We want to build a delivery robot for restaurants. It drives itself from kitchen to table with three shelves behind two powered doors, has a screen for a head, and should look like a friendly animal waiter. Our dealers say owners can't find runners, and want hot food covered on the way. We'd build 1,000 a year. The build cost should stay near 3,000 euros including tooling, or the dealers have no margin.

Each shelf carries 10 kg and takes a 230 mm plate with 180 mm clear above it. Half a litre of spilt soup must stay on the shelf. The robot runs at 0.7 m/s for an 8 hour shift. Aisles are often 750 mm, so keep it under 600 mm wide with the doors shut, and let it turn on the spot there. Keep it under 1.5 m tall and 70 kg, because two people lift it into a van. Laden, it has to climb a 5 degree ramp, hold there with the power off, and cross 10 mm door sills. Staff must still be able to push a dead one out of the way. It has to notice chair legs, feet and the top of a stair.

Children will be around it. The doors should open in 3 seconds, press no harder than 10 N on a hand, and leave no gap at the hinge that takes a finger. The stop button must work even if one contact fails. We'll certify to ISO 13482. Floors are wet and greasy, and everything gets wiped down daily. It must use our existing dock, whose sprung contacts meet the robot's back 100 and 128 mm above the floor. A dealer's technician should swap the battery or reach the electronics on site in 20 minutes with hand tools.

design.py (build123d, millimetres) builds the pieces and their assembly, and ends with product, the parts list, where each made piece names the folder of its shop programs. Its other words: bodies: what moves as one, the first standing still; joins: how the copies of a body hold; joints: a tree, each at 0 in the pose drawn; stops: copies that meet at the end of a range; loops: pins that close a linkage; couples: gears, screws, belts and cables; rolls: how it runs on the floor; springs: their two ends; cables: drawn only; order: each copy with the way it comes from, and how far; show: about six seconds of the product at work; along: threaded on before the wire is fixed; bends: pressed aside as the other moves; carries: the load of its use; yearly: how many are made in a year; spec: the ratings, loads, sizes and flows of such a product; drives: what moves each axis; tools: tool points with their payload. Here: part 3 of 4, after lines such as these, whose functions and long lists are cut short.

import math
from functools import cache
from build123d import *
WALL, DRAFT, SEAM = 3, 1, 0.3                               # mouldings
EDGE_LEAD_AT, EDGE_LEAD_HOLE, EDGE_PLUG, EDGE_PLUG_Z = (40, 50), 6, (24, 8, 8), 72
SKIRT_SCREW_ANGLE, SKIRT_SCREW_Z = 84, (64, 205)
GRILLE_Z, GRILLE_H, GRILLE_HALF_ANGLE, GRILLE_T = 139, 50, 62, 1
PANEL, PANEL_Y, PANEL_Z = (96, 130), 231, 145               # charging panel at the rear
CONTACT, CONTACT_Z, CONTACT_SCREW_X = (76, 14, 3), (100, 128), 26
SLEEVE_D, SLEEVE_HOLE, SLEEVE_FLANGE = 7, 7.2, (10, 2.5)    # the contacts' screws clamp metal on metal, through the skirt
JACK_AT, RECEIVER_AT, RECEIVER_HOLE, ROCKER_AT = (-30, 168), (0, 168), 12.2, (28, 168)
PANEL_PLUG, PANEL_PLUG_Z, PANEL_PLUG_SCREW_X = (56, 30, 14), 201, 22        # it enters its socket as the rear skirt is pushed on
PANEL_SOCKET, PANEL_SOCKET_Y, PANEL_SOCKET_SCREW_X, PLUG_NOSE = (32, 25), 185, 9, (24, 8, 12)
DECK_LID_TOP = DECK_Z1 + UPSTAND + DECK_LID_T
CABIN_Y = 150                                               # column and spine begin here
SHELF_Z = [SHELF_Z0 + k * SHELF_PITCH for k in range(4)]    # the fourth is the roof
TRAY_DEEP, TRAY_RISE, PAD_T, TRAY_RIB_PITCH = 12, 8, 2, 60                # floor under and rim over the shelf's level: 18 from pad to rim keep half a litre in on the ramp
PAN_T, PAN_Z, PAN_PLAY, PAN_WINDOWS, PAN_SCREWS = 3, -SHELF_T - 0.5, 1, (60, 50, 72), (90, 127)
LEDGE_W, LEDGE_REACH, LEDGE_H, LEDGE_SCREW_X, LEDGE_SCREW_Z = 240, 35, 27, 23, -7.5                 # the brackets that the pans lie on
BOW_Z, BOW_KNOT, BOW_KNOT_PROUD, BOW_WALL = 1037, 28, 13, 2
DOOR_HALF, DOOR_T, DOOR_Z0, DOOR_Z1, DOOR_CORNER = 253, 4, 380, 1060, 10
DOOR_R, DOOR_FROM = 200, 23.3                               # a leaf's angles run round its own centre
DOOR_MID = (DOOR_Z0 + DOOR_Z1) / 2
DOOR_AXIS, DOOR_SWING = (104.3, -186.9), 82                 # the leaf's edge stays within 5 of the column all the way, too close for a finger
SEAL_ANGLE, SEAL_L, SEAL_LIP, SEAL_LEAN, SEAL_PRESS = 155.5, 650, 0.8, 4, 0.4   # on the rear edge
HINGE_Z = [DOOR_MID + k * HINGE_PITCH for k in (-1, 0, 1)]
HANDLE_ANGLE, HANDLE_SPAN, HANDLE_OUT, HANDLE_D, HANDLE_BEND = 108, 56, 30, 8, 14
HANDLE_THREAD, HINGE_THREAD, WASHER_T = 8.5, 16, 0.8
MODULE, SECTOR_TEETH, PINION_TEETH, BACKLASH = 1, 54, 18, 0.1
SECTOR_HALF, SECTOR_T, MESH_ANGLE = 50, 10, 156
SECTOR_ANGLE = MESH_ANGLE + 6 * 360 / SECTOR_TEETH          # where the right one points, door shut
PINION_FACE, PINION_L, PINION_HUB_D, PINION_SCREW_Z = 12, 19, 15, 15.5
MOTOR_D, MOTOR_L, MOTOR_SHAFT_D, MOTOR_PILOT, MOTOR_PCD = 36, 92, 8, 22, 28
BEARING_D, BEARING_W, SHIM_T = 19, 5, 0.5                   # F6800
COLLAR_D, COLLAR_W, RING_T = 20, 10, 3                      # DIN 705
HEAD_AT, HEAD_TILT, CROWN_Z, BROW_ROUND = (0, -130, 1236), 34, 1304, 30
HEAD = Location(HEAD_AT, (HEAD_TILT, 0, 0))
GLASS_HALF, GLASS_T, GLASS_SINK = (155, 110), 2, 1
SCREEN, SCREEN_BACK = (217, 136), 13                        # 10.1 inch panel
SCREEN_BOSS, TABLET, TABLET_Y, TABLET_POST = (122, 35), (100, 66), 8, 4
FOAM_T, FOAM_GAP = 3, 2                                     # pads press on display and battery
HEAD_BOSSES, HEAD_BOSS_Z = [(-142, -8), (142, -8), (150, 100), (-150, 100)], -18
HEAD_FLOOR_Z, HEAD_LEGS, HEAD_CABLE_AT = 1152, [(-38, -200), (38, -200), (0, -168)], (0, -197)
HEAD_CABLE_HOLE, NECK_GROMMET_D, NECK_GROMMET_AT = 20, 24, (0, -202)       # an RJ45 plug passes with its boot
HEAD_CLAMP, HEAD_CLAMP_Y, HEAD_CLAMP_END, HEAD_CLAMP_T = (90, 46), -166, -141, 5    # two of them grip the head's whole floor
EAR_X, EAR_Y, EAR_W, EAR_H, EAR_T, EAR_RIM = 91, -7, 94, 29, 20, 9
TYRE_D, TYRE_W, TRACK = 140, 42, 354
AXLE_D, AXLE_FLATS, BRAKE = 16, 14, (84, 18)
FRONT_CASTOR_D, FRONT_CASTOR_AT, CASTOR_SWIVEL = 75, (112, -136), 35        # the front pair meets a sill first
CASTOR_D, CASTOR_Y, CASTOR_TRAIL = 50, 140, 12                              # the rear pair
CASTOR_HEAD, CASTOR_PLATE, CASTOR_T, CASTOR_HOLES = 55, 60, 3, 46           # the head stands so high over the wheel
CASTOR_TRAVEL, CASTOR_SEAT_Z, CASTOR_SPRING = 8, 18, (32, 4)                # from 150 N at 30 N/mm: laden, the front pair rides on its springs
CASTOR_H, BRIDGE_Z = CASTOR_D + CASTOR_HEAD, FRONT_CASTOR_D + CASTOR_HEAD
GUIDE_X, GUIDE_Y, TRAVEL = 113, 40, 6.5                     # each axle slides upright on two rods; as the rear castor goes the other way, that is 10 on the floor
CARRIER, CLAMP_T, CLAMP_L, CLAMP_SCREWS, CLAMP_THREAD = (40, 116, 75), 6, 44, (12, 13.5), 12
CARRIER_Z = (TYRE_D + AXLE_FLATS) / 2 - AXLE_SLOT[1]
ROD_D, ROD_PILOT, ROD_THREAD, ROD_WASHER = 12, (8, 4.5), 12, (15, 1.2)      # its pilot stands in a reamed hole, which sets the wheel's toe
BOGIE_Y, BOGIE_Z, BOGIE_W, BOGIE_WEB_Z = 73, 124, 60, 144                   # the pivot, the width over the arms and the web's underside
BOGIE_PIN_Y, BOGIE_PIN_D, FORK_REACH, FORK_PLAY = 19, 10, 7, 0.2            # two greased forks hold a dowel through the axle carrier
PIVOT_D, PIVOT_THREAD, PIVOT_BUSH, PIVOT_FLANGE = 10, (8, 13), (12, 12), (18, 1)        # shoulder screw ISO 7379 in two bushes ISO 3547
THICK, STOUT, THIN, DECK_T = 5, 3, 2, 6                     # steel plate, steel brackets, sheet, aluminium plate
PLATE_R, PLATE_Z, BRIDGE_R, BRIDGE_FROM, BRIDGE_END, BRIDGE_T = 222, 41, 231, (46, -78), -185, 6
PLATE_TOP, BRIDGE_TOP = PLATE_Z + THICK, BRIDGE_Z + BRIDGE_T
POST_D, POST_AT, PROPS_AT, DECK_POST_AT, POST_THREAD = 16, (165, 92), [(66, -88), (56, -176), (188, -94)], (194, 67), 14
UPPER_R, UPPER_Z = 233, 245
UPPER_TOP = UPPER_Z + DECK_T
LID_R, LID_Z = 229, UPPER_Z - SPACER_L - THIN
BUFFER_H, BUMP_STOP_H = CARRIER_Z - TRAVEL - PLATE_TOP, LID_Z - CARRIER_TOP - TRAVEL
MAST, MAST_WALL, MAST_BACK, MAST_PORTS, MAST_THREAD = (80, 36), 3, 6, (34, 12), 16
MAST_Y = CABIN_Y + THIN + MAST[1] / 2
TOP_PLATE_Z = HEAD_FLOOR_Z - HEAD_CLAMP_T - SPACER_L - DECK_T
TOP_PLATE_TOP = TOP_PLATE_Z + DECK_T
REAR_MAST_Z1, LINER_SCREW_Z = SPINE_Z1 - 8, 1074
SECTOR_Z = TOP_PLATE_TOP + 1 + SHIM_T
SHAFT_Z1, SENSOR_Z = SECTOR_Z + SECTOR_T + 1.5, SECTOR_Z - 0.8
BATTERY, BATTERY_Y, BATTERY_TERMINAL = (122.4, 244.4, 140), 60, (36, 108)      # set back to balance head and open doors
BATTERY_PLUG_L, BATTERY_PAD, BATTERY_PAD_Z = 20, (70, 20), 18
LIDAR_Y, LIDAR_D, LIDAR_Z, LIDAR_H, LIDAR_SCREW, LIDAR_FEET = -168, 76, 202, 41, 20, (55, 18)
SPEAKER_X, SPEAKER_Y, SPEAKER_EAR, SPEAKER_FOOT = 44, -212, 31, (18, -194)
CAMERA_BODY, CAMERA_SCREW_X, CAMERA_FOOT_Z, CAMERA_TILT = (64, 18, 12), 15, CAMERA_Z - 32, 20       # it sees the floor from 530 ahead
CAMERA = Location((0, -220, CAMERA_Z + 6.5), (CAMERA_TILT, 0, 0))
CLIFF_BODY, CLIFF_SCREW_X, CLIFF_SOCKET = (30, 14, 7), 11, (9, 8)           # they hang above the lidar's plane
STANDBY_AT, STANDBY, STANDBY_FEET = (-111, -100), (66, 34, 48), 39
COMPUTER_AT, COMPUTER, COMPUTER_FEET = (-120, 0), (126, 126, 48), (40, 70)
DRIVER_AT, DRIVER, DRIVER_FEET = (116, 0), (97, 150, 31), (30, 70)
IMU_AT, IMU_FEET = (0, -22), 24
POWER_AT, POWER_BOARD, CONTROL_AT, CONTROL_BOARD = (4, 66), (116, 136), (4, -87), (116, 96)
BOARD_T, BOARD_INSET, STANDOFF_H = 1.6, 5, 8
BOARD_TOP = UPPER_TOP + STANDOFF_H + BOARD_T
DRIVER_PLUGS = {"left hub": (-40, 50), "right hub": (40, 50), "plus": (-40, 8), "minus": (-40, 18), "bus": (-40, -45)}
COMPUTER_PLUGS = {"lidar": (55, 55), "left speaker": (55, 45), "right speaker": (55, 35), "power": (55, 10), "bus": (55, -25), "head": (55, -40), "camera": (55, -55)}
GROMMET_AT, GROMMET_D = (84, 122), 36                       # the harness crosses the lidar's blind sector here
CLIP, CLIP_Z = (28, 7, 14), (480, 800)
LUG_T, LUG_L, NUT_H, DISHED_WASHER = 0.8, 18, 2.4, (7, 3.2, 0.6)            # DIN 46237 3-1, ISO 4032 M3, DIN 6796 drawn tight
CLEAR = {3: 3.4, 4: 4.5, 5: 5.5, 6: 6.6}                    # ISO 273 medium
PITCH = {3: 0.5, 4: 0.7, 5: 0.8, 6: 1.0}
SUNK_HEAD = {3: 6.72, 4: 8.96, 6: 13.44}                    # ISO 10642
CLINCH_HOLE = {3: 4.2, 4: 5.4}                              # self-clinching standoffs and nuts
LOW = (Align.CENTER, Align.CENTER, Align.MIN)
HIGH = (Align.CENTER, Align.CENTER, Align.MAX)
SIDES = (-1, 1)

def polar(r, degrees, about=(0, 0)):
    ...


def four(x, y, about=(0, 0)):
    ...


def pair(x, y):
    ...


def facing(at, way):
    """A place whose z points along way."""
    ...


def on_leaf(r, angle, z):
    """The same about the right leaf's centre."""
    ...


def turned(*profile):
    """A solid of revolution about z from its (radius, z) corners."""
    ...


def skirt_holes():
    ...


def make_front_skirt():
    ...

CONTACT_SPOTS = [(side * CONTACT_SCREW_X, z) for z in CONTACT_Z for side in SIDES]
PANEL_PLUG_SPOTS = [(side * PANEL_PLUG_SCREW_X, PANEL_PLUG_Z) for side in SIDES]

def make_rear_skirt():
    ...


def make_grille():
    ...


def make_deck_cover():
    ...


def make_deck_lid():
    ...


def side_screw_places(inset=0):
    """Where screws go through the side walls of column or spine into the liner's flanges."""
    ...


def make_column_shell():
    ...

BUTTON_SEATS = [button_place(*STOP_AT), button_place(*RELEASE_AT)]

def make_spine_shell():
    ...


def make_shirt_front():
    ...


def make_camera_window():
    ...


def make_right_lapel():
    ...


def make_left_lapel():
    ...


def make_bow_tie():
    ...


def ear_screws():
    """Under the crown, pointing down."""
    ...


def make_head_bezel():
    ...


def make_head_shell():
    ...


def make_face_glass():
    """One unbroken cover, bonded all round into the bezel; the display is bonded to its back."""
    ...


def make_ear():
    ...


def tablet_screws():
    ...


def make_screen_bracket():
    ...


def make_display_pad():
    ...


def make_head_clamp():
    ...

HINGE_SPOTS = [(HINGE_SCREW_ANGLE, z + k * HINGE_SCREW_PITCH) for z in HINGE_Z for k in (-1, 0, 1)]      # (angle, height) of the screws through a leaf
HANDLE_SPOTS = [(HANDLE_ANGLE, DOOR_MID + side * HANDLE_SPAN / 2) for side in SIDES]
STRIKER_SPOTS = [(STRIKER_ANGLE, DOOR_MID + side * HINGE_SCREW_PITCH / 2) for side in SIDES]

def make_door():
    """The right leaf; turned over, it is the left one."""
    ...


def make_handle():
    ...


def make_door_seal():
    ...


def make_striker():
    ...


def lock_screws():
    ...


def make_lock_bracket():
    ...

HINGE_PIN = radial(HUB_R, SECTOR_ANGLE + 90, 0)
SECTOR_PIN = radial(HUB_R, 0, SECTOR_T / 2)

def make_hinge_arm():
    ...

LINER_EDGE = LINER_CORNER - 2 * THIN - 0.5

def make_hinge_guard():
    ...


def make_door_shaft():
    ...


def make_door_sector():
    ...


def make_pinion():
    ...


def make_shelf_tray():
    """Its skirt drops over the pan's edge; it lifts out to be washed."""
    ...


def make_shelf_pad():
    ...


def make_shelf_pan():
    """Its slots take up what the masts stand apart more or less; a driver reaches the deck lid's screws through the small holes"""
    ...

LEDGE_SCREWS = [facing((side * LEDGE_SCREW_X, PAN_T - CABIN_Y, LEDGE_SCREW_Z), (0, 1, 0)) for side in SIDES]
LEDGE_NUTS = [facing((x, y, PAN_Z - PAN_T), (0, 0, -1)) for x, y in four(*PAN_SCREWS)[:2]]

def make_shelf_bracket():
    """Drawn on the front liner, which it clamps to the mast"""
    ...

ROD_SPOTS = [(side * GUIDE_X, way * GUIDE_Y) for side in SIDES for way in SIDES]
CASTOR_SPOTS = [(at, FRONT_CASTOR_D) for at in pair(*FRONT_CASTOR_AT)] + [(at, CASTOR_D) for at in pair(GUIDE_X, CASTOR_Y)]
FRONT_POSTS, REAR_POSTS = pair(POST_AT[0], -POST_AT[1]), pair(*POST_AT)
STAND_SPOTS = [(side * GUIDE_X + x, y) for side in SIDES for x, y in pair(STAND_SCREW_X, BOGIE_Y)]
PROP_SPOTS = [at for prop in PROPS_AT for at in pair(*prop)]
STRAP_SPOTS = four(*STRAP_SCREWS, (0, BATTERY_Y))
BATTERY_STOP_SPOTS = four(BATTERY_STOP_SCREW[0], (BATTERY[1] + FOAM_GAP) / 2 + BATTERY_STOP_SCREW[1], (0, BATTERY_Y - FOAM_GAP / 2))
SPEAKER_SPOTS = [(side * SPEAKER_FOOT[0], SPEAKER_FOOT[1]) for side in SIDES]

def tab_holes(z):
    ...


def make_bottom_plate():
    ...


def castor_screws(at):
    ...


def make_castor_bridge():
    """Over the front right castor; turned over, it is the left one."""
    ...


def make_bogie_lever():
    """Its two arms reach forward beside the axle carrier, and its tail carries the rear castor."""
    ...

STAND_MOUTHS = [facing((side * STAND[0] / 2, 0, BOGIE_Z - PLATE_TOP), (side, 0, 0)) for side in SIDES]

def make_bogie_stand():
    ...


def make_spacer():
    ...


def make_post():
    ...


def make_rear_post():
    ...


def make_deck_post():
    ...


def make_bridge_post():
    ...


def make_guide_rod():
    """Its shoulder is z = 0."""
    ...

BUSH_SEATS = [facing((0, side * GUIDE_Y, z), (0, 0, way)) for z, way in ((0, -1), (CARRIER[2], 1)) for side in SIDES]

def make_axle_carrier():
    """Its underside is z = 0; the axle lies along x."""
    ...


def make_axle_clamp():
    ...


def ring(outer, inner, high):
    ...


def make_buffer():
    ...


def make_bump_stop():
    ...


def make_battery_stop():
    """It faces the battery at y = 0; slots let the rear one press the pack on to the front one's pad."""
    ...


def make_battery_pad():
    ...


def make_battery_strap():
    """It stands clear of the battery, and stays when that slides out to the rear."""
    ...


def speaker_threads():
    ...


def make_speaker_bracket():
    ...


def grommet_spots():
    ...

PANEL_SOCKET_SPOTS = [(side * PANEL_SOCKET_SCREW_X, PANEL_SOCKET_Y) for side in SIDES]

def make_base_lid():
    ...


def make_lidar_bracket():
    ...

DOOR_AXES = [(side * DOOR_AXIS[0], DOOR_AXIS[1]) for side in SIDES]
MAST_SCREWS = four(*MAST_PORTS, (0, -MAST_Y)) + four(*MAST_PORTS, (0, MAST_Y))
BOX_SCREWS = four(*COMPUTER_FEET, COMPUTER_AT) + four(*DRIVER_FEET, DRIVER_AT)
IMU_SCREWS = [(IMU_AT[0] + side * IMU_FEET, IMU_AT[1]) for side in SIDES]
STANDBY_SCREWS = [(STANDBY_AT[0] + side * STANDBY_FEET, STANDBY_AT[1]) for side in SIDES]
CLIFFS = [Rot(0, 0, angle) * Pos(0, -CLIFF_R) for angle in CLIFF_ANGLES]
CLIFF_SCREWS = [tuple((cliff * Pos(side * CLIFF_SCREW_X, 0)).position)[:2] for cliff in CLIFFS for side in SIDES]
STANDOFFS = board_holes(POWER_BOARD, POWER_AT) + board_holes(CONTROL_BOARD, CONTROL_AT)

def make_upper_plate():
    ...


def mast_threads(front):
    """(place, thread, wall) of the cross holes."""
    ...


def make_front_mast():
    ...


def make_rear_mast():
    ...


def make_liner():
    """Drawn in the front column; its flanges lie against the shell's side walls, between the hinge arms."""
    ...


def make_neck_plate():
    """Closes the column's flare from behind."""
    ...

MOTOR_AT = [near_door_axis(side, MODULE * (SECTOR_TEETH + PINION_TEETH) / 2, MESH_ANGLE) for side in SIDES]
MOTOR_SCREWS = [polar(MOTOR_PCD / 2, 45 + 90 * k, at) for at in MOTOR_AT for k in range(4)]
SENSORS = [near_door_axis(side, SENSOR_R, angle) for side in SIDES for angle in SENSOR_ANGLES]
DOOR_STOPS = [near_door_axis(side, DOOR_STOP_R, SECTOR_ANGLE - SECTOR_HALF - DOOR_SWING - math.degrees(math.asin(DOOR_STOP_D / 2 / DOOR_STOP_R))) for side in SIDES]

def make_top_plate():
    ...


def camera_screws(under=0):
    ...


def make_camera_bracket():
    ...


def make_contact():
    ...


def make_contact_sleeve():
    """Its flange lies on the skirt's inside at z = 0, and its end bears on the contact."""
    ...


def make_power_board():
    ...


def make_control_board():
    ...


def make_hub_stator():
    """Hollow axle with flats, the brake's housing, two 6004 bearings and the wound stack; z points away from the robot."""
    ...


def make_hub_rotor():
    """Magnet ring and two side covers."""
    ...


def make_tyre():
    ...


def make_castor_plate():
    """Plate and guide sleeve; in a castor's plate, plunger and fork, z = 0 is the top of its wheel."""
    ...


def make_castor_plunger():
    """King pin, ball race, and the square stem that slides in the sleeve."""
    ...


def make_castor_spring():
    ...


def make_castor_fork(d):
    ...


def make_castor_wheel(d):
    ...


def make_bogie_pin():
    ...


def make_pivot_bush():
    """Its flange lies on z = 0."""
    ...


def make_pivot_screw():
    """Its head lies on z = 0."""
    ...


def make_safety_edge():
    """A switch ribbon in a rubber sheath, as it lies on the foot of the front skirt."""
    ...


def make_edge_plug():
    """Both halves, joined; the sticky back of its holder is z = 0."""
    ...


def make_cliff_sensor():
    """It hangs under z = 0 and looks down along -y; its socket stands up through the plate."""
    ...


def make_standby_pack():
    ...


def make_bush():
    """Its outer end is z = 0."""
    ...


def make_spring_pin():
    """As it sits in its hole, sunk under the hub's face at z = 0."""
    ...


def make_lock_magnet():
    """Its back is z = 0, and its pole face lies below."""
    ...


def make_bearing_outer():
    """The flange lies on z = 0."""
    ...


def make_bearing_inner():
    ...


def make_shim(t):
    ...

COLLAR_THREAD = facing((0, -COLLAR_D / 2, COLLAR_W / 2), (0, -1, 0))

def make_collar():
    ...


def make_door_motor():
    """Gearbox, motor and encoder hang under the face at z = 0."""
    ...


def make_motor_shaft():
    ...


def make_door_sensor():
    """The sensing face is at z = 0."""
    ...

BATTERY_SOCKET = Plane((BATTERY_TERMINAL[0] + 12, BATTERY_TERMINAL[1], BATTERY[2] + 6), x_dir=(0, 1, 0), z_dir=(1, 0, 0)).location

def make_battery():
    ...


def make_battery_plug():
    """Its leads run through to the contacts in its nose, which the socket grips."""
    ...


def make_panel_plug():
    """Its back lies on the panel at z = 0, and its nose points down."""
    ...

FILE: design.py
def make_panel_socket():
    """Its top is z = 0, and its mouth faces +y."""
    wide, high, deep = PLUG_NOSE
    with BuildPart() as p:
        Box(*PANEL_SOCKET, LID_Z - PANEL_PLUG_Z + PANEL_PLUG[2] / 2, align=HIGH)
        with Locations((0, PANEL_SOCKET[1] / 2, PANEL_PLUG_Z - LID_Z)):
            Box(wide + 0.5, 2 * deep, high + 0.5, mode=Mode.SUBTRACT)
        with Locations([(side * PANEL_SOCKET_SCREW_X, 0) for side in SIDES]):
            Hole(4 / 2, 8)
    return p.part


def make_lidar():
    with BuildPart() as p:
        add(turned((0, 0), (LIDAR_D / 2, 0), (LIDAR_D / 2, 22), (35, 24), (34, LIDAR_H - 2), (32, LIDAR_H), (0, LIDAR_H)))
        with Locations(four(LIDAR_SCREW, LIDAR_SCREW)):
            Hole(3 / 2, 6)
    return p.part


def make_camera():
    with BuildPart() as p:
        Box(*CAMERA_BODY)
        fillet(p.edges().filter_by(Axis.Y), 4)
        with Locations([facing((x, -CAMERA_BODY[1] / 2, 0), (0, -1, 0)) for x in (-19, 0, 19)]):
            Cylinder(3.5, 1, align=LOW)
        with Locations([(x, 0, -CAMERA_BODY[2] / 2) for x in (-CAMERA_SCREW_X, CAMERA_SCREW_X)]):
            Hole(3 / 2, 6)
    return p.part


def make_speaker():
    """The rim lies on z = 0, the magnet above."""
    with BuildPart() as p:
        with BuildSketch():
            Circle(26)
            SlotOverall(2 * SPEAKER_EAR + 10, 10, rotation=90)
            with Locations((0, -SPEAKER_EAR), (0, SPEAKER_EAR)):
                Circle(CLEAR[3] / 2, mode=Mode.SUBTRACT)
        extrude(amount=2)
        add(turned((0, 1), (24, 1), (24, 2), (15, 14), (16, 14), (16, 24), (0, 24)))
        Cone(22, 8, 8, align=LOW, mode=Mode.SUBTRACT)
    return p.part


def finned_box(size, feet, sockets):
    """A case on a 3 mm foot plate, with cooling fins and keyed sockets on top."""
    with BuildPart() as p:
        with BuildSketch():
            RectangleRounded(size[0], 2 * feet[1] + 12, 3)
            with Locations(four(*feet)):
                Circle(CLEAR[4] / 2, mode=Mode.SUBTRACT)
        extrude(amount=3)
        Box(size[0], 2 * feet[1] - 14, size[2], align=LOW)
        with Locations((0, 0, size[2])):
            with GridLocations(10, 0, int(size[0] / 10) - 3, 1):
                Box(6, size[1] + 10, 12, mode=Mode.SUBTRACT)
        with Locations([(x, y, size[2]) for x, y in sockets.values()]):
            Box(12, 9, 6, align=LOW)
            Box(10, 7, 6, align=LOW, mode=Mode.SUBTRACT)
            Box(2, 9, 6, align=(Align.CENTER, Align.MIN, Align.MIN), mode=Mode.SUBTRACT)
    return p.part


ANTENNA_AT = [(-55, -50), (-55, 50)]


def make_computer():
    with BuildPart() as p:
        add(finned_box(COMPUTER, COMPUTER_FEET, COMPUTER_PLUGS))
        with Locations([(x, y, COMPUTER[2]) for x, y in ANTENNA_AT]):
            Hole(6.35 / 2, 7)
    return p.part


def make_antenna():
    return turned((0, -5), (6.35 / 2, -5), (6.35 / 2, 0), (5, 0), (5, 10), (3.5, 38), (0, 40))


def make_driver():
    return finned_box(DRIVER, DRIVER_FEET, DRIVER_PLUGS)


def make_imu():
    with BuildPart() as p:
        with BuildSketch():
            SlotOverall(2 * IMU_FEET + 10, 14)
            with Locations((-IMU_FEET, 0), (IMU_FEET, 0)):
                Circle(CLEAR[3] / 2, mode=Mode.SUBTRACT)
        extrude(amount=2)
        Box(36, 30, 14, align=LOW)
    return p.part


def make_display():
    with BuildPart() as p:
        with Locations((0, 0, -WALL)):
            Box(SCREEN[0] + 7, SCREEN[1] + 7, SCREEN_BACK - FOAM_GAP - WALL, align=HIGH)
            Box(*SCREEN, WALL - GLASS_SINK, align=LOW)
    return p.part


def make_screen_computer():
    """A board whose back is on z = 0."""
    with BuildPart() as p:
        Box(*TABLET, BOARD_T, align=HIGH)
        Box(70, 46, 11, align=HIGH)
        with Locations(four(TABLET[0] / 2 - 4, TABLET[1] / 2 - 4)):
            Hole(1.6)
    return p.part


def make_stop_button():
    """The panel's face is z = 0."""
    return turned((0, -48), (11, -48), (11, 0), (14.5, 0), (14.5, 6), (9, 8), (9, 17), (20, 17), (20, 23), (15, 28), (0, 30))


def make_release_button():
    """The panel's face is z = 0; the cap lies under its collar, so that nothing laid on it presses it."""
    return turned((0, -48), (11, -48), (11, 0), (14.5, 0), (14.5, 6), (13, 8), (11, 8), (11, 6), (0, 6))


def hex_nut(thread, flats, high):
    with BuildPart() as p:
        with BuildSketch():
            RegularPolygon(flats / 2, 6, major_radius=False)
            Circle(thread / 2, mode=Mode.SUBTRACT)
        extrude(amount=high)
    return p.part


def make_pivot_nut():
    with BuildPart() as p:
        add(hex_nut(PIVOT_THREAD[0], 13, 6.8))
        add(ring(12, PIVOT_THREAD[0], 9.2))
    return p.part


def make_jack():
    with BuildPart() as p:
        add(turned((0, -13), (3.25, -13), (3.25, -8), (4, -8), (4, 0), (5, 0), (5, 2), (2.8, 2), (2.8, -6), (0, -6)))
    return p.part


def make_receiver():
    return turned((0, -18), (6, -18), (6, 0), (8, 0), (8, 1.5), (4, 3), (0, 3.5))


def make_rocker():
    with BuildPart() as p:
        Box(19, 12.7, 11, align=HIGH)
        Box(7.8, 4.8, 17.1, align=HIGH)
        Box(21, 15, 2, align=LOW)
        with BuildSketch(Plane.XZ):
            Polygon((-8, 1), (8, 1), (8, 5), (-8, 3), align=None)
        extrude(amount=5, both=True)
    return p.part


def make_grommet(d, plate):
    """For a plate whose underside is z = 0."""
    r, lip = d / 2, d / 2 + d / 18
    return turned((r - 2, -1.5), (lip, -1.5), (lip, 0), (r, 0), (r, plate), (lip, plate), (lip, plate + 1.5), (r - 2, plate + 1.5))


def make_clinch_nut():
    return turned((2, -0.9), (CLINCH_HOLE[4] / 2, -0.9), (CLINCH_HOLE[4] / 2, 0), (3.95, 0), (3.95, 2), (2, 2))


def make_ring_terminal():
    """The barrel points along -x."""
    with BuildPart() as p:
        with BuildSketch():
            Circle(3)
            Rectangle(LUG_L / 2, 3, align=(Align.MAX, Align.CENTER))
            Circle(1.6, mode=Mode.SUBTRACT)
        extrude(amount=LUG_T)
        with Locations(facing((-LUG_L, 0, LUG_T / 2), (1, 0, 0))):
            Cylinder(2.2, LUG_L / 2 + 1, align=LOW)
    return p.part

def make_cable_clip():
    """Its sticky back is on z = 0, and the cables run along y."""
    wide, high, long = CLIP
    with BuildPart() as p:
        with BuildSketch(Plane.XZ):
            RectangleRounded(wide + 2, high + 1, 1, align=(Align.CENTER, Align.MIN))
            with Locations((0, (high + 1) / 2)):
                Rectangle(wide - 1, high - 1.4, mode=Mode.SUBTRACT)
        extrude(amount=long / 2, both=True)
    return p.part


def make_standoff():
    with BuildPart() as p:
        add(hex_nut(3, 5.5, STANDOFF_H))
        with Locations((0, 0, 1.5)):
            Cylinder(3 / 2, 7, align=HIGH)
    return p.part


HEADS = {"ISO4762": {3: (5.5, 3, 2.5), 4: (7, 4, 3), 5: (8.5, 5, 4), 6: (10, 6, 5)},        # across, high, key
         "ISO7380": {3: (5.7, 1.65, 2), 4: (7.6, 2.2, 2.5), 5: (9.5, 2.75, 3), 6: (10.5, 3.3, 4)},
         "ISO10642": {3: (SUNK_HEAD[3], 0, 2), 4: (SUNK_HEAD[4], 0, 2.5), 6: (SUNK_HEAD[6], 0, 4)},
         "ISO4026": {3: (3, 0, 1.5), 5: (5, 0, 2.5)},
         "TAPPING": {2.9: (5.5, 2.4, 2.4), 3.5: (6.6, 2.9, 3)}}


@cache
def make_screw(standard, d, length):
    across, high, key = HEADS[standard][d]
    r, tip = across / 2, 0.8 * d if standard == "TAPPING" else 0.11 * d
    head = {"ISO4762": [(d / 2, 0), (r, 0), (r, 0.9 * high), (0.9 * r, high)],
            "ISO7380": [(d / 2, 0), (r, 0), (r, 0.15 * high), (0.8 * r, 0.65 * high), (0.45 * r, high)],
            "ISO10642": [(d / 2, d / 2 - r), (r, 0)],
            "ISO4026": [(r, 0)],
            "TAPPING": [(d / 2, 0), (r, 0), (r, 0.58 * high), (0.68 * r, high)]}[standard]
    with BuildPart() as p:
        add(turned((0, -length), (0.1 * d if standard == "TAPPING" else 0.39 * d, -length), (d / 2, tip - length), *head, (0, high)))
        with BuildSketch(Plane.XY.offset(high)):
            if standard == "TAPPING":
                Rectangle(key, 0.7)
                Rectangle(0.7, key)
            else:
                RegularPolygon(key / 2, 6, major_radius=False)
        extrude(amount=-0.45 * d, mode=Mode.SUBTRACT)
    return p.part


# ================================================================ Where the copies go; of each pair the first is on the left (-x)

TURNED = Rot(0, 0, 180)
LEAVES = [Pos(0, 0, DOOR_MID) * Rot(0, 180, 0) * Pos(0, 0, -DOOR_MID), Location()]
HINGE_ARMS = [Pos(0, 0, z - DOOR_MID) * leaf * Pos(*DOOR_AXIS, DOOR_MID) for leaf in LEAVES for z in HINGE_Z]
HUBS = [Pos(side * TRACK / 2, 0, TYRE_D / 2) * Rot(0, side * 90, 0) for side in SIDES]
CASTORS = [Pos(x, y, d) for (x, y), d in CASTOR_SPOTS]
BRIDGES = [Pos(0, 0, BRIDGE_Z + BRIDGE_T / 2) * turn for turn in (Rot(0, 180, 0), Location())]
STANDS = [Pos(x, y, PLATE_TOP) for x, y in pair(GUIDE_X, BOGIE_Y)]
PIVOT_BUSHES = [stand * mouth for stand in STANDS for mouth in STAND_MOUTHS]
PIVOTS = [facing((side * (GUIDE_X + BOGIE_W / 2), BOGIE_Y, BOGIE_Z), (side, 0, 0)) for side in SIDES]
GUARDS = [Pos(0, 0, z - DOOR_MID) * leaf * Pos(LINER_EDGE, -CABIN_Y, DOOR_MID) for leaf in LEAVES for z in HINGE_Z]
STOP_BUTTON, RELEASE_BUTTON = BUTTONS = [TURNED * seat for seat in BUTTON_SEATS]
BATTERY_PLACE, OVER = Pos(0, BATTERY_Y, PLATE_TOP), Rot(180, 0, 0)
SWIVELS = [CASTOR_SWIVEL, -CASTOR_SWIVEL, 0, 0]
FORKS = [place * Rot(0, 0, angle) for place, angle in zip(CASTORS, SWIVELS)]
CASTOR_WHEELS = [fork * Pos(0, CASTOR_TRAIL, -d / 2) * Rot(0, 90, 0) for fork, (_, d) in zip(FORKS, CASTOR_SPOTS)]
SHAFTS = [Pos(x, y) * Rot(0, 0, side * (SECTOR_ANGLE - 180)) for side, (x, y) in zip(SIDES, DOOR_AXES)]
SECTORS = [shaft * Pos(0, 0, SECTOR_Z) * Rot(0, 0, 90 + 90 * side) for side, shaft in zip(SIDES, SHAFTS)]
PINS = [arm * HINGE_PIN for arm in HINGE_ARMS] + [sector * SECTOR_PIN for sector in SECTORS]
WASHERS = [leaf * on_leaf(DOOR_R, angle, z) for spots in (HINGE_SPOTS, STRIKER_SPOTS) for leaf in LEAVES for angle, z in spots]
CARRIERS = [Pos(side * GUIDE_X, 0, CARRIER_Z) for side in SIDES]
BUSHES = [carrier * seat for carrier in CARRIERS for seat in BUSH_SEATS]
SHELVES = [Pos(0, 0, z) for z in SHELF_Z]
LEDGES = [shelf * half for shelf in SHELVES for half in (Location(), TURNED)]
FRONT_STOP = BATTERY_PLACE * TURNED * Pos(0, BATTERY[1] / 2 + FOAM_GAP)
PINION_TURNS = [Pos(x, y) * Rot(0, 0, 90 + side * (MESH_ANGLE + 90 + 180 / PINION_TEETH)) for side, (x, y) in zip(SIDES, MOTOR_AT)]
PINIONS = [turn * Pos(0, 0, TOP_PLATE_TOP + 0.5) for turn in PINION_TURNS]
BEARINGS = [Pos(x, y, z) for z in (UPPER_TOP, TOP_PLATE_TOP) for x, y in DOOR_AXES]
COLLAR_TOP = TOP_PLATE_TOP + 1 - BEARING_W - RING_T
COLLARS = [Pos(x, y, COLLAR_TOP - COLLAR_W) for x, y in DOOR_AXES]


def upward(spots, z):
    return [Pos(x, y, z) for x, y in spots]


def downward(spots, z):
    return [facing((x, y, z), (0, 0, -1)) for x, y in spots]


def on_panel(x, z, out=0):
    return TURNED * Plane.XZ.offset(PANEL_Y + out).location * Pos(x, z)


TERMINALS = [on_panel(CONTACT_SCREW_X, z, -WALL - SLEEVE_FLANGE[1] - LUG_T) for z in CONTACT_Z]
CONTACT_WASHERS = [on_panel(x, z, -WALL - SLEEVE_FLANGE[1] - LUG_T * (x > 0) - DISHED_WASHER[2]) for x, z in CONTACT_SPOTS]
CLINCH_NUTS = [*downward(four(*LIDAR_FEET, (0, LIDAR_Y)), LID_Z - THIN), *[place * Pos(0, 0, -THIN) * OVER for place in tab_holes(SKIRT_SCREW_Z[1])],
               *[half * place * OVER for half in (Location(), TURNED) for place in side_screw_places(WALL + THIN)], *[ledge * place for ledge in LEDGES for place in LEDGE_NUTS]]
CLIPS = [Plane((side * MAST[0] / 2, y, z), x_dir=(0, side, 0), z_dir=(side, 0, 0)).location for y in (-MAST_Y, MAST_Y) for z in CLIP_Z for side in SIDES]
SCREWS = {      # name: standard, thread, length, places; those in metal carry a locking patch
    "Clamp screw": ("ISO4762", 5, 16, downward([at for side in SIDES for at in four(*CLAMP_SCREWS, (side * GUIDE_X, 0))], (TYRE_D - AXLE_FLATS) / 2 - CLAMP_T)),
    "Rod screw": ("ISO7380", 5, 12, downward(ROD_SPOTS, PLATE_Z - ROD_WASHER[1]) + upward(ROD_SPOTS, LID_Z + THIN)),
    "Strap screw": ("ISO4762", 5, 8, upward(STRAP_SPOTS, PLATE_TOP + THIN)),
    "Battery stop screw": ("ISO4762", 5, 8, upward(BATTERY_STOP_SPOTS, PLATE_TOP + STOUT)),
    "Castor screw": ("ISO7380", 6, 10, [place for at, d in CASTOR_SPOTS for place in downward(castor_screws(at), d + CASTOR_HEAD - CASTOR_T)]),
    "Bridge screw": ("ISO4762", 6, 16, downward(PROP_SPOTS, PLATE_Z) + upward(PROP_SPOTS, BRIDGE_TOP) + downward(FRONT_POSTS, BRIDGE_Z)),
    "Stand screw": ("ISO4762", 6, 16, downward(STAND_SPOTS + REAR_POSTS, PLATE_Z)),
    "Post screw": ("ISO4762", 6, 45, upward(four(*POST_AT), UPPER_TOP)),
    "Speaker bracket screw": ("ISO7380", 4, 8, upward(SPEAKER_SPOTS, PLATE_TOP + STOUT)),
    "Speaker screw": ("ISO4762", 3, 5, [place * Pos(0, 0, 2) for place in speaker_threads()]),
    "Lidar screw": ("ISO4762", 3, 6, downward(four(LIDAR_SCREW, LIDAR_SCREW, (0, LIDAR_Y)), LIDAR_Z - THIN)),
    "Lid screw": ("ISO7380", 4, 6, upward(four(*LIDAR_FEET, (0, LIDAR_Y)), LID_Z + THIN)),
    "Socket screw": ("ISO7380", 4, 8, upward(PANEL_SOCKET_SPOTS, LID_Z + THIN)),
    "Mast screw": ("ISO10642", 6, 20, downward(MAST_SCREWS, UPPER_Z)),
    "Deck post screw": ("ISO10642", 6, 16, downward(four(*DECK_POST_AT), UPPER_Z)),
    "Case screw": ("ISO4762", 4, 8, upward(BOX_SCREWS, UPPER_TOP + 3)),
    "Inertial unit screw": ("ISO4762", 3, 8, upward(IMU_SCREWS, UPPER_TOP + 2)),
    "Standby pack screw": ("ISO4762", 3, 8, upward(STANDBY_SCREWS, UPPER_TOP + 2)),
    "Cliff sensor screw": ("ISO4762", 3, 10, upward(CLIFF_SCREWS, UPPER_TOP)),
    "Board screw": ("ISO7380", 3, 6, upward(STANDOFFS, BOARD_TOP)),
    "Deck screw": ("ISO10642", 6, 16, upward(four(*DECK_POST_AT), DECK_LID_TOP)),
    "Shelf screw": ("ISO7380", 5, 12, [ledge * place for ledge in LEDGES for place in LEDGE_SCREWS]),
    "Pan screw": ("ISO7380", 4, 8, [shelf * place for shelf in SHELVES for place in upward(four(*PAN_SCREWS), PAN_Z + PAN_T)]),
    "Liner screw": ("ISO7380", 5, 10, [facing((x, y, LINER_SCREW_Z), (0, -y, 0)) for y in (THIN - CABIN_Y, CABIN_Y) for x in (-LEDGE_SCREW_X, LEDGE_SCREW_X)]),
    "Collar screw": ("ISO4026", 5, 5, [collar * COLLAR_THREAD for collar in COLLARS]),
    "Door stop screw": ("ISO4762", 6, 8, upward(DOOR_STOPS, TOP_PLATE_TOP)),
    "Top plate screw": ("ISO4762", 6, 20, upward(MAST_SCREWS[:4], TOP_PLATE_TOP)),
    "Motor screw": ("ISO10642", 3, 10, upward(MOTOR_SCREWS, TOP_PLATE_TOP)),
    "Pinion screw": ("ISO4026", 3, 5, [pinion * facing((MOTOR_SHAFT_D / 2 + 4, 0, PINION_SCREW_Z), (1, 0, 0)) for pinion in PINIONS]),
    "Camera bracket screw": ("ISO4762", 3, 6, [Pos(0, -MAST_Y - THIN) * place for place, _, _ in mast_threads(True)[-2:]]),
    "Camera screw": ("ISO4762", 3, 6, camera_screws(THIN)),
    "Lock bracket screw": ("ISO4762", 3, 6, [TURNED * Pos(0, -MAST_Y - STOUT) * place for place, _, _ in mast_threads(False)[-2:]]),
    "Lock screw": ("ISO4762", 4, 8, lock_screws()),
    "Neck screw": ("ISO4762", 6, 45, upward(HEAD_LEGS, HEAD_FLOOR_Z + WALL + HEAD_CLAMP_T)),
    "Ear screw": ("TAPPING", 2.9, 9.5, ear_screws()),
    "Screen screw": ("TAPPING", 2.9, 9.5, [HEAD * place for place in downward(four(*SCREEN_BOSS), -SCREEN_BACK - THIN)]),
    "Screen computer screw": ("ISO4762", 3, 6, [HEAD * place for place in downward(tablet_screws(), -SCREEN_BACK - THIN - TABLET_POST - BOARD_T)]),
    "Head screw": ("TAPPING", 3.5, 13, [HEAD * place for place in downward(HEAD_BOSSES, HEAD_BOSS_Z - WALL)]),
    "Side screw": ("ISO7380", 4, 8, [half * place for half in (Location(), TURNED) for place in side_screw_places()]),
    "Door screw": ("ISO7380", 4, 16, [washer * Pos(0, 0, WASHER_T) for washer in WASHERS[:-4]]),
    "Striker screw": ("ISO7380", 4, 8, [washer * Pos(0, 0, WASHER_T) for washer in WASHERS[-4:]]),
    "Handle screw": ("ISO7380", 4, 10, [leaf * on_leaf(DOOR_R - DOOR_T, angle, z) * OVER for leaf in LEAVES for angle, z in HANDLE_SPOTS]),
    "Skirt screw": ("ISO7380", 4, 8, [half * place for half in (Location(), TURNED) for place in skirt_holes()]),
    "Contact screw": ("ISO10642", 3, 16, [on_panel(x, z, CONTACT[2]) for x, z in CONTACT_SPOTS]),
    "Plug screw": ("ISO7380", 3, 8, [on_panel(x, z) for x, z in PANEL_PLUG_SPOTS]),
}


def screws(name):
    *size, places = SCREWS[name]
    return [place * make_screw(*size) for place in places]


def copies(piece, places):
    return [place * piece for place in places]


if __name__ == "__main__":
    halves = [Location(), TURNED]
    assembly = Compound(children=[
        Location() * make_bottom_plate(),  # Bottom plate-1
        *copies(make_guide_rod(), upward(ROD_SPOTS, PLATE_TOP)),  # Guide rod
        *copies(ring(ROD_WASHER[0], 5.3, ROD_WASHER[1]), downward(ROD_SPOTS, PLATE_Z)),  # Rod washer
        *copies(make_axle_carrier(), CARRIERS),  # Axle carrier
        *copies(make_bush(), BUSHES),  # Ball bushing
        *copies(make_axle_clamp(), upward([(side * GUIDE_X, 0) for side in SIDES], (TYRE_D - AXLE_FLATS) / 2 - CLAMP_T)),  # Axle clamp
        *copies(make_hub_stator(), HUBS),  # Hub stator
        *copies(make_hub_rotor(), HUBS),  # Hub rotor
        *copies(make_tyre(), HUBS),  # Tyre
        *copies(make_buffer(), upward(ROD_SPOTS, PLATE_TOP)),  # Buffer
        *copies(make_bump_stop(), upward(ROD_SPOTS, LID_Z - BUMP_STOP_H)),  # Bump stop
        *copies(make_bogie_stand(), STANDS),  # Bogie stand
        *copies(make_bogie_lever(), upward(pair(GUIDE_X, 0), 0)),  # Bogie lever
        *copies(make_bogie_pin(), [facing((x - BOGIE_W / 2, y, BOGIE_Z), (1, 0, 0)) for x, y in pair(GUIDE_X, BOGIE_PIN_Y)]),  # Bogie pin
        *copies(make_pivot_bush(), PIVOT_BUSHES),  # Pivot bush
        *copies(make_pivot_screw(), PIVOTS),  # Pivot screw
        *copies(make_pivot_nut(), [pivot * Pos(0, 0, -BOGIE_W) * OVER for pivot in PIVOTS]),  # Pivot nut
        *copies(make_battery_stop(), [FRONT_STOP, BATTERY_PLACE * Pos(0, BATTERY[1] / 2)]),  # Battery stop
        BATTERY_PLACE * make_battery(),  # Battery-1
        BATTERY_PLACE * make_battery_strap(),  # Battery strap-1
        FRONT_STOP * Pos(0, 0, BATTERY_PAD_Z) * Rot(90, 0, 0) * make_battery_pad(),  # Battery pad-1
        BATTERY_PLACE * BATTERY_SOCKET * make_battery_plug(),  # Battery plug-1
        *copies(make_bridge_post(), upward(PROP_SPOTS, PLATE_TOP)),  # Bridge post
        *copies(make_castor_bridge(), BRIDGES),  # Castor bridge
        *copies(make_castor_plate(), CASTORS[:2]),  # Front castor plate
        *copies(make_castor_plunger(), CASTORS[:2]),  # Front castor plunger
        *copies(make_castor_spring(), [castor * Pos(0, 0, CASTOR_SEAT_Z) for castor in CASTORS[:2]]),  # Front castor spring
        *copies(make_castor_fork(FRONT_CASTOR_D), FORKS[:2]),  # Front castor fork
        *copies(make_castor_wheel(FRONT_CASTOR_D), CASTOR_WHEELS[:2]),  # Front castor wheel
        *copies(make_castor_plate(), CASTORS[2:]),  # Castor plate
        *copies(make_castor_plunger(), CASTORS[2:]),  # Castor plunger
        *copies(make_castor_spring(), [castor * Pos(0, 0, CASTOR_SEAT_Z) for castor in CASTORS[2:]]),  # Castor spring
        *copies(make_castor_fork(CASTOR_D), FORKS[2:]),  # Castor fork
        *copies(make_castor_wheel(CASTOR_D), CASTOR_WHEELS[2:]),  # Castor wheel
        *copies(make_spacer(), upward(four(*POST_AT), LID_Z + THIN) + upward(HEAD_LEGS, TOP_PLATE_TOP)),  # Spacer
        *copies(make_post(), upward(FRONT_POSTS, BRIDGE_TOP)),  # Post
        *copies(make_rear_post(), upward(REAR_POSTS, PLATE_TOP)),  # Rear post
        Location() * make_speaker_bracket(),  # Speaker bracket-1
        *copies(make_speaker(), [Plane((side * SPEAKER_X, SPEAKER_Y, GRILLE_Z), x_dir=(1, 0, 0), z_dir=(0, 1, 0)).location for side in SIDES]),  # Speaker
        Plane.XZ.offset(STOUT - SPEAKER_Y).location * Pos(0, EDGE_PLUG_Z) * make_edge_plug(),  # Edge plug-1
        Location() * make_base_lid(),  # Base lid-1
        Pos(0, PANEL_SOCKET_Y, LID_Z) * make_panel_socket(),  # Panel socket-1
        Pos(0, LIDAR_Y) * make_lidar_bracket(),  # Lidar bracket-1
        *copies(make_clinch_nut(), CLINCH_NUTS),  # Clinch nut
        Pos(0, LIDAR_Y, LIDAR_Z) * make_lidar(),  # Lidar-1
        *copies(make_grommet(GROMMET_D, THIN), upward(grommet_spots(), LID_Z)),  # Lid grommet
        Pos(0, 0, UPPER_Z) * make_upper_plate(),  # Upper plate-1
        *copies(make_grommet(GROMMET_D, DECK_T), upward(grommet_spots(), UPPER_Z)),  # Plate grommet
        Pos(0, -MAST_Y) * make_front_mast(),  # Front mast-1
        TURNED * Pos(0, -MAST_Y) * make_rear_mast(),  # Rear mast-1
        *copies(make_cable_clip(), CLIPS),  # Cable clip
        *copies(make_deck_post(), upward(four(*DECK_POST_AT), UPPER_TOP)),  # Deck post
        Pos(*COMPUTER_AT, UPPER_TOP) * make_computer(),  # Navigation computer-1
        *copies(make_antenna(), [Pos(*COMPUTER_AT) * place for place in upward(ANTENNA_AT, UPPER_TOP + COMPUTER[2])]),  # Antenna
        Pos(*DRIVER_AT, UPPER_TOP) * make_driver(),  # Servo driver-1
        Pos(*IMU_AT, UPPER_TOP) * make_imu(),  # Inertial unit-1
        Pos(*STANDBY_AT, UPPER_TOP) * make_standby_pack(),  # Standby pack-1
        *copies(make_cliff_sensor(), [Pos(0, 0, UPPER_Z) * cliff for cliff in CLIFFS]),  # Cliff sensor
        *copies(make_standoff(), upward(STANDOFFS, UPPER_TOP)),  # Standoff
        Pos(*POWER_AT, BOARD_TOP - BOARD_T) * make_power_board(),  # Power board-1
        Pos(*CONTROL_AT, BOARD_TOP - BOARD_T) * make_control_board(),  # Control board-1
        Location() * make_deck_cover(),  # Deck cover-1
        Pos(0, 0, DECK_LID_TOP) * make_deck_lid(),  # Deck lid-1
        *copies(make_liner(), halves),  # Liner
        *copies(make_hinge_guard(), GUARDS),  # Hinge guard
        Location() * make_neck_plate(),  # Neck plate-1
        *copies(make_shelf_bracket(), LEDGES),  # Shelf bracket
        *copies(make_shelf_pan(), [shelf * Pos(0, 0, PAN_Z) for shelf in SHELVES]),  # Shelf pan
        *copies(make_shelf_tray(), SHELVES),  # Shelf tray
        *copies(make_shelf_pad(), [shelf * Pos(0, 0, -TRAY_DEEP) for shelf in SHELVES]),  # Shelf pad
        *copies(make_bearing_outer(), BEARINGS),  # Bearing outer ring
        *copies(make_bearing_inner(), BEARINGS),  # Bearing inner ring
        *copies(make_door_shaft(), SHAFTS),  # Door shaft
        *copies(make_hinge_arm(), HINGE_ARMS),  # Hinge arm
        *copies(make_collar(), COLLARS),  # Shaft collar
        *copies(make_shim(RING_T), upward(DOOR_AXES, COLLAR_TOP)),  # Distance ring
        *copies(make_shim(SHIM_T), upward(DOOR_AXES, SECTOR_Z - SHIM_T)),  # Shim
        *copies(make_door_sector(), SECTORS),  # Door sector
        *copies(make_spring_pin(), PINS),  # Spring pin
        Pos(0, 0, TOP_PLATE_Z) * make_top_plate(),  # Top plate-1
        Pos(*NECK_GROMMET_AT, TOP_PLATE_Z) * make_grommet(NECK_GROMMET_D, DECK_T),  # Neck grommet-1
        *copies(make_door_motor(), upward(MOTOR_AT, TOP_PLATE_Z)),  # Door motor
        *copies(make_motor_shaft(), [turn * Pos(0, 0, TOP_PLATE_Z) for turn in PINION_TURNS]),  # Door motor shaft
        *copies(make_pinion(), PINIONS),  # Pinion
        *copies(make_door_sensor(), upward(SENSORS, SENSOR_Z)),  # Door switch
        *copies(make_door(), LEAVES),  # Door
        *copies(make_handle(), [leaf * on_leaf(DOOR_R, HANDLE_ANGLE, DOOR_MID) for leaf in LEAVES]),  # Handle
        *copies(make_door_seal(), [leaf * on_leaf(DOOR_R, SEAL_ANGLE, DOOR_MID) * Rot(90, 0, 0) for leaf in LEAVES]),  # Door seal
        *copies(ring(9, 4.3, WASHER_T), WASHERS),  # Door washer
        *copies(make_striker(), LEAVES),  # Striker
        Location() * make_lock_bracket(),  # Lock bracket-1
        *copies(make_lock_magnet(), [place * Pos(0, 0, -STOUT) for place in lock_screws()]),  # Lock magnet
        Location() * make_camera_bracket(),  # Camera bracket-1
        CAMERA * make_camera(),  # Depth camera-1
        Location() * make_column_shell(),  # Column shell-1
        TURNED * make_spine_shell(),  # Spine shell-1
        STOP_BUTTON * make_stop_button(),  # Stop button-1
        RELEASE_BUTTON * make_release_button(),  # Release button-1
        *copies(hex_nut(22, 27, 5), [button * Pos(0, 0, -WALL - 5) for button in BUTTONS]),  # Stop button nut
        Location() * make_shirt_front(),  # Shirt front-1
        Location() * make_camera_window(),  # Camera window-1
        Location() * make_left_lapel(),  # Left lapel-1
        Location() * make_right_lapel(),  # Right lapel-1
        Pos(0, 0, BOW_Z) * make_bow_tie(),  # Bow tie-1
        HEAD * make_head_shell(),  # Head shell-1
        *copies(make_head_clamp(), [Pos(0, 0, HEAD_FLOOR_Z + z) for z in (-HEAD_CLAMP_T, WALL)]),  # Head clamp
        HEAD * make_head_bezel(),  # Head bezel-1
        *copies(make_ear(), upward([(side * EAR_X, EAR_Y) for side in SIDES], CROWN_Z)),  # Ear
        HEAD * Pos(0, 0, -GLASS_SINK) * make_face_glass(),  # Face glass-1
        HEAD * make_display(),  # Touch display-1
        HEAD * Pos(0, 0, -SCREEN_BACK) * make_display_pad(),  # Display pad-1
        HEAD * Pos(0, 0, -SCREEN_BACK - THIN) * make_screen_bracket(),  # Screen bracket-1
        *copies(ring(CLINCH_HOLE[3], 3, THIN + TABLET_POST), [HEAD * place for place in downward(tablet_screws(), -SCREEN_BACK)]),  # Screen standoff
        HEAD * Pos(0, TABLET_Y, -SCREEN_BACK - THIN - TABLET_POST) * make_screen_computer(),  # Screen computer-1
        Location() * make_front_skirt(),  # Front skirt-1
        Location() * make_grille(),  # Grille-1
        TURNED * make_rear_skirt(),  # Rear skirt-1
        *copies(make_safety_edge(), halves),  # Safety edge
        *copies(make_contact(), [on_panel(0, z) for z in CONTACT_Z]),  # Charging contact
        *copies(make_contact_sleeve(), [on_panel(x, z, -WALL) for x, z in CONTACT_SPOTS]),  # Contact sleeve
        *copies(ring(*DISHED_WASHER), CONTACT_WASHERS),  # Contact washer
        *copies(hex_nut(3, 5.5, NUT_H), [washer * Pos(0, 0, -NUT_H) for washer in CONTACT_WASHERS]),  # Contact nut
        *copies(make_ring_terminal(), TERMINALS),  # Ring terminal
        on_panel(*JACK_AT) * make_jack(),  # Charging socket-1
        on_panel(*JACK_AT, -WALL - 4) * hex_nut(8, 13, 4),  # Socket nut-1
        on_panel(*RECEIVER_AT) * make_receiver(),  # Dock receiver-1
        on_panel(*RECEIVER_AT, -WALL - 4) * hex_nut(12, 17, 4),  # Receiver nut-1
        on_panel(*ROCKER_AT) * make_rocker(),  # Power switch-1
        on_panel(0, PANEL_PLUG_Z, -WALL) * make_panel_plug(),  # Panel plug-1
        *screws("Clamp screw"),  # Clamp screw

        *screws("Rod screw"),  # Rod screw
        *screws("Strap screw"),  # Strap screw
        *screws("Battery stop screw"),  # Battery stop screw
        *screws("Castor screw"),  # Castor screw
        *screws("Bridge screw"),  # Bridge screw
        *screws("Stand screw"),  # Stand screw
        *screws("Post screw"),  # Post screw
        *screws("Speaker bracket screw"),  # Speaker bracket screw
        *screws("Speaker screw"),  # Speaker screw
        *screws("Lidar screw"),  # Lidar screw
        *screws("Lid screw"),  # Lid screw
        *screws("Socket screw"),  # Socket screw
        *screws("Mast screw"),  # Mast screw
        *screws("Deck post screw"),  # Deck post screw
        *screws("Case screw"),  # Case screw
        *screws("Inertial unit screw"),  # Inertial unit screw
        *screws("Standby pack screw"),  # Standby pack screw
        *screws("Cliff sensor screw"),  # Cliff sensor screw
        *screws("Board screw"),  # Board screw
        *screws("Deck screw"),  # Deck screw
        *screws("Shelf screw"),  # Shelf screw
        *screws("Pan screw"),  # Pan screw
        *screws("Liner screw"),  # Liner screw
        *screws("Collar screw"),  # Collar screw
        *screws("Door stop screw"),  # Door stop screw
        *screws("Top plate screw"),  # Top plate screw
        *screws("Motor screw"),  # Motor screw
        *screws("Pinion screw"),  # Pinion screw
        *screws("Camera bracket screw"),  # Camera bracket screw
        *screws("Camera screw"),  # Camera screw
        *screws("Lock bracket screw"),  # Lock bracket screw
        *screws("Lock screw"),  # Lock screw
        *screws("Neck screw"),  # Neck screw
        *screws("Ear screw"),  # Ear screw
        *screws("Screen screw"),  # Screen screw
        *screws("Screen computer screw"),  # Screen computer screw
        *screws("Head screw"),  # Head screw
        *screws("Side screw"),  # Side screw
        *screws("Door screw"),  # Door screw
        *screws("Striker screw"),  # Striker screw
        *screws("Handle screw"),  # Handle screw
        *screws("Skirt screw"),  # Skirt screw
        *screws("Contact screw"),  # Contact screw
        *screws("Plug screw"),  # Plug screw
    ])


# ================================================================ The product

def made(material, finish):
    return {"material": material, "finish": finish}


def unit(name, finish, grams, **more):
    return {"bought": name, "finish": finish, "grams": grams, **more}


def thread(place, d, length, male=False, pitch=None):
    """A thread that starts at the place and runs against its z."""
    return {"male": male, "d": d, "pitch": pitch or PITCH[d], "from": list(place.position), "to": list((place * Pos(0, 0, -length)).position)}


def named(name, *numbers):
    return [f"{name}-{n}" for n in numbers]


def span(name, first, last):
    return named(name, *range(first, last + 1))


def put(names, way=(0, 0, 1), travel=60):
    return {"put": [names] if isinstance(names, str) else names, "from": [round(v, 4) for v in way], "travel": travel}


def fit(name, places, first, last, travel, approach=()):
    """The steps that bring these copies in along their own z, one for each direction; approach: further moves outward."""
    ways = {}
    for n, place in list(enumerate(places, 1))[first - 1:last]:
        ways.setdefault(tuple(round(v, 4) + 0.0 for v in Plane(place).z_dir), []).append(f"{name}-{n}")
    if approach:
        return [{"put": names, "path": [[round(v * travel, 3) for v in way], *approach]} for way, names in ways.items()]
    return [put(names, way, travel) for way, names in ways.items()]


def drive(name, first=1, last=None, approach=()):
    _, _, length, places = SCREWS[name]
    return fit(name, places, first, last, length + 2, approach)


def clinch(first, last):
    return fit("Clinch nut", CLINCH_NUTS, first, last, 5)


def group(name, *steps):
    return {"group": name, "steps": list(steps)}


BELOW, FRONT, REAR = (0, 0, -1), (0, -1, 0), (0, 1, 0)
FACE = tuple(Plane(HEAD).z_dir)
NAPE = tuple(-v for v in FACE)
TRIP = 700
HANDS = [(1, -1, "left"), (2, 1, "right")]
CASTOR_NAMES = ["front left", "front right", "rear left", "rear right"]
CASTOR_PARTS = [{part: f"{kind} {part}-{n}" for part in ("plate", "plunger", "spring", "fork", "wheel")} for kind in ("Front castor", "Castor") for n in (1, 2)]
HUB_MOTOR = "hub servo motor 5.5 inch 24 V 150 W 5 Nm with 1024 line encoder, spring-applied 4 Nm brake and solid tyre"
FRONT_CASTOR, CASTOR = (f"spring-loaded swivel plate castor {d} mm, offset 12, polyurethane, 50 kg, 8 mm travel from 150 N at 30 N/mm" for d in (FRONT_CASTOR_D, CASTOR_D))
GEARMOTOR = "geared DC motor 36 mm 24 V 10 W 100:1 40 rpm 1 Nm with Hall encoder"
BEARING = "flanged ball bearing F6800-2RS 10x19x5"
STEEL, SHEET, ALU, BAR, PROFILE = "mild steel S235", "steel DC01", "aluminium 5052-H32", "aluminium 6061-T6", "aluminium 6063-T6"

MADE = {
    "Bottom plate": made(STEEL, "black paint"), "Castor bridge": made(STEEL, "zinc steel"), "Bridge post": made(BAR, "aluminium"),
    "Axle clamp": made(STEEL, "zinc steel"), "Guide rod": made("hardened shaft steel", "steel"), "Axle carrier": made(BAR, "aluminium"),
    "Buffer": made("rubber NBR", "black rubber"), "Spacer": made(BAR, "aluminium"),
    "Post": made(BAR, "aluminium"), "Deck post": made(BAR, "aluminium"), "Battery stop": made(SHEET, "zinc steel"),
    "Battery strap": made(STEEL, "zinc steel"), "Speaker bracket": made(SHEET, "zinc steel"), "Base lid": made(SHEET, "dark grey paint"),
    "Lidar bracket": made(SHEET, "zinc steel"), "Upper plate": made(ALU, "aluminium"), "Front mast": made(PROFILE, "aluminium"),
    "Rear mast": made(PROFILE, "aluminium"), "Top plate": made(ALU, "aluminium"), "Liner": made(ALU, "dark grey paint"),
    "Neck plate": made(ALU, "dark grey paint"), "Shelf pan": made(ALU, "black paint"), "Camera bracket": made(SHEET, "zinc steel"),
    "Screen bracket": made(SHEET, "zinc steel"), "Head clamp": made(ALU, "black paint"), "Charging contact": made("copper", "nickel"),
    "Power board": made("FR4", "green plastic"), "Control board": made("FR4", "green plastic"),
    "Door shaft": made("alloy steel 42CrMo4", "blackened steel"), "Hinge arm": made(PROFILE, "aluminium"),
    "Door sector": made("steel C45", "blackened steel"), "Pinion": made("brass C360", "brass"),
    "Door": made("PC", "#06307c clear"), "Handle": made("stainless steel 304", "stainless steel"), "Door seal": made("rubber EPDM", "black rubber"),
    "Shelf tray": made("ABS", "#15161a plastic"), "Shelf pad": made("silicone", "dark grey rubber"),
    "Front skirt": made("ABS", "white plastic"), "Rear skirt": made("ABS", "white plastic"), "Grille": made(ALU, "#c8c8c8 paint"),
    "Deck cover": made("ABS", "#1c1a1b plastic"), "Deck lid": made("ABS", "#707072 plastic"),
    "Column shell": made("ABS", "#1c1a1b plastic"), "Spine shell": made("ABS", "#1c1a1b plastic"),
    "Shirt front": made("ABS", "white plastic"), "Camera window": made("acrylic", "#0a0a0a clear"),
    "Left lapel": made("ABS", "#48443f plastic"), "Right lapel": made("ABS", "#48443f plastic"), "Bow tie": made("ABS", "#d81920 plastic"),
    "Head shell": made("ABS", "white plastic"), "Head bezel": made("ABS", "#1c1c1c plastic"), "Ear": made("ABS", "#1c1c1c plastic"),
    "Face glass": made("acrylic", "clear"), "Display pad": made("foam", "black foam"), "Battery pad": made("foam", "black foam"),
    "Bump stop": made("rubber NBR", "black rubber"), "Shelf bracket": made(ALU, "black paint"), "Striker": made(SHEET, "zinc steel"), "Lock bracket": made(SHEET, "zinc steel"),
    "Bogie lever": made(STEEL, "zinc steel"), "Bogie stand": made(BAR, "aluminium"), "Rear post": made(BAR, "aluminium"),
    "Hinge guard": made("rubber EPDM", "black rubber"), "Contact sleeve": made("brass C360", "nickel"),
}
BOUGHT = {
    "Hub stator": unit(HUB_MOTOR, "steel", 2000), "Hub rotor": unit(HUB_MOTOR, "aluminium", 950), "Tyre": unit(HUB_MOTOR, "black rubber", 300, material="rubber"),
    "Castor plate": unit(CASTOR, "zinc steel", 130), "Castor plunger": unit(CASTOR, "steel", 90), "Castor spring": unit(CASTOR, "blackened steel", 50),
    "Castor fork": unit(CASTOR, "blackened steel", 80), "Castor wheel": unit(CASTOR, "black plastic", 50),
    "Front castor plate": unit(FRONT_CASTOR, "zinc steel", 130), "Front castor plunger": unit(FRONT_CASTOR, "steel", 90), "Front castor spring": unit(FRONT_CASTOR, "blackened steel", 50),
    "Front castor fork": unit(FRONT_CASTOR, "blackened steel", 95), "Front castor wheel": unit(FRONT_CASTOR, "black plastic", 110),
    "Pivot bush": unit("flanged plain bush ISO 3547 10x12x12, dry-running polymer", "dark grey plastic", 1),
    "Pivot screw": unit("shoulder screw ISO 7379 10x60 M8", "blackened steel", 52, threads=[thread(Pos(0, 0, -BOGIE_W), *PIVOT_THREAD, True, 1.25)]),
    "Pivot nut": {"bought": "ISO7040 M8"}, "Bogie pin": {"bought": "ISO2338 10x60"},
    "Ball bushing": unit("linear ball bushing LM12UU 12x21x30", "steel", 42), "Rod washer": unit("large washer ISO 7093 5.3x15x1.2", "zinc steel", 1.4),
    "Spring pin": unit("slotted spring pin ISO 8752 4x18", "blackened steel", 1.1, material="spring steel"), "Door washer": {"bought": "NYLON M4"},
    "Lock magnet": unit("permanent holding magnet 20 mm 45 N, released by 24 V 4 W", "zinc steel", 45, threads=[thread(Location(), 4, 7)]),
    "Bearing outer ring": unit(BEARING, "steel", 4), "Bearing inner ring": unit(BEARING, "steel", 2),
    "Shim": unit("shim washer 10x13x0.5", "steel", 0.2), "Distance ring": unit("distance ring 10x13x3", "steel", 1.2),
    "Shaft collar": unit("set collar DIN 705 10x20x10", "steel", 17, threads=[thread(COLLAR_THREAD, 5, 5)]),
    "Door motor": unit(GEARMOTOR, "steel", 360, threads=[thread(Pos(*polar(MOTOR_PCD / 2, 45 + 90 * k)), 3, 6) for k in range(4)]),
    "Door motor shaft": unit(GEARMOTOR, "steel", 20),
    "Door switch": unit("inductive proximity switch M5 flush 1.5 mm 10-30 V NPN", "steel", 4, threads=[thread(Location(), 5, 6.7, True, 0.5)]),
    "Battery": unit("LiFePO4 battery pack 25.6 V 20 Ah 30 A peak with BMS protection, thermistor, CAN gauge and handle", "#2050a0 plastic", 5400),
    "Battery plug": unit("keyed battery plug 30 A with two signal pins", "yellow plastic", 10),
    "Panel plug": unit("blind-mate drawer plug, 12 poles 9 A, floating", "black plastic", 20, threads=[thread(Pos(side * PANEL_PLUG_SCREW_X, 0), 3, 7) for side in SIDES]),
    "Panel socket": unit("blind-mate drawer socket, 12 poles 9 A", "black plastic", 20, threads=[thread(Pos(side * PANEL_SOCKET_SCREW_X, 0), 4, 8) for side in SIDES]),
    "Cliff sensor": unit("time-of-flight sensor, 8 x 8 zones, 60 x 60 degrees, 3 m, 5 V 0.4 W, CAN in and out", "black plastic", 4,
                         threads=[thread(place, 3, 5) for place in upward(pair(CLIFF_SCREW_X, 0), 0)]),
    "Safety edge": unit("self-adhesive safety edge ribbon 20 x 3, 740 long, normally closed, trips at 10 N", "#dcdcde rubber", 55, material="rubber"),
    "Edge plug": unit("keyed in-line plug and socket, 2 poles, in a self-adhesive holder", "black plastic", 3),
    "Standby pack": unit("NiMH battery pack 21.6 V 0.8 Ah, low self-discharge, with resettable fuse, in a case with feet", "black plastic", 250),
    "Release button": unit("push button 22 mm, flush, momentary, 2 NO 24 V 3 A", "blue plastic", 35, threads=[thread(Location(), 22, 14, True, 1)]),
    "Lidar": unit("360 degree lidar 25 m 5 V 2.5 W", "black plastic", 190, threads=[thread(place, 3, 6) for place in downward(four(LIDAR_SCREW, LIDAR_SCREW), 0)]),
    "Depth camera": unit("depth camera module 79 x 62 degrees USB 5 V 2 W", "dark grey plastic", 45,
                         threads=[thread(place, 3, 6) for place in downward([(side * CAMERA_SCREW_X, 0) for side in SIDES], -CAMERA_BODY[2] / 2)]),
    "Speaker": unit("speaker 52 mm 4 ohm 5 W", "black plastic", 70),
    "Navigation computer": unit("fanless industrial computer 12 V 15 W with CAN, USB and audio amplifier", "dark grey paint", 850,
                                threads=[thread(place, 6.35, 7, pitch=0.706) for place in upward(ANTENNA_AT, COMPUTER[2])]),
    "Antenna": unit("WLAN stub antenna SMA", "black plastic", 6, threads=[thread(Location(), 6.35, 5, True, 0.706)]),
    "Servo driver": unit("dual hub servo driver 24-48 V 2 x 15 A CAN", "black paint", 430),
    "Inertial unit": unit("inertial measurement unit 5 V 0.2 W", "red paint", 25),
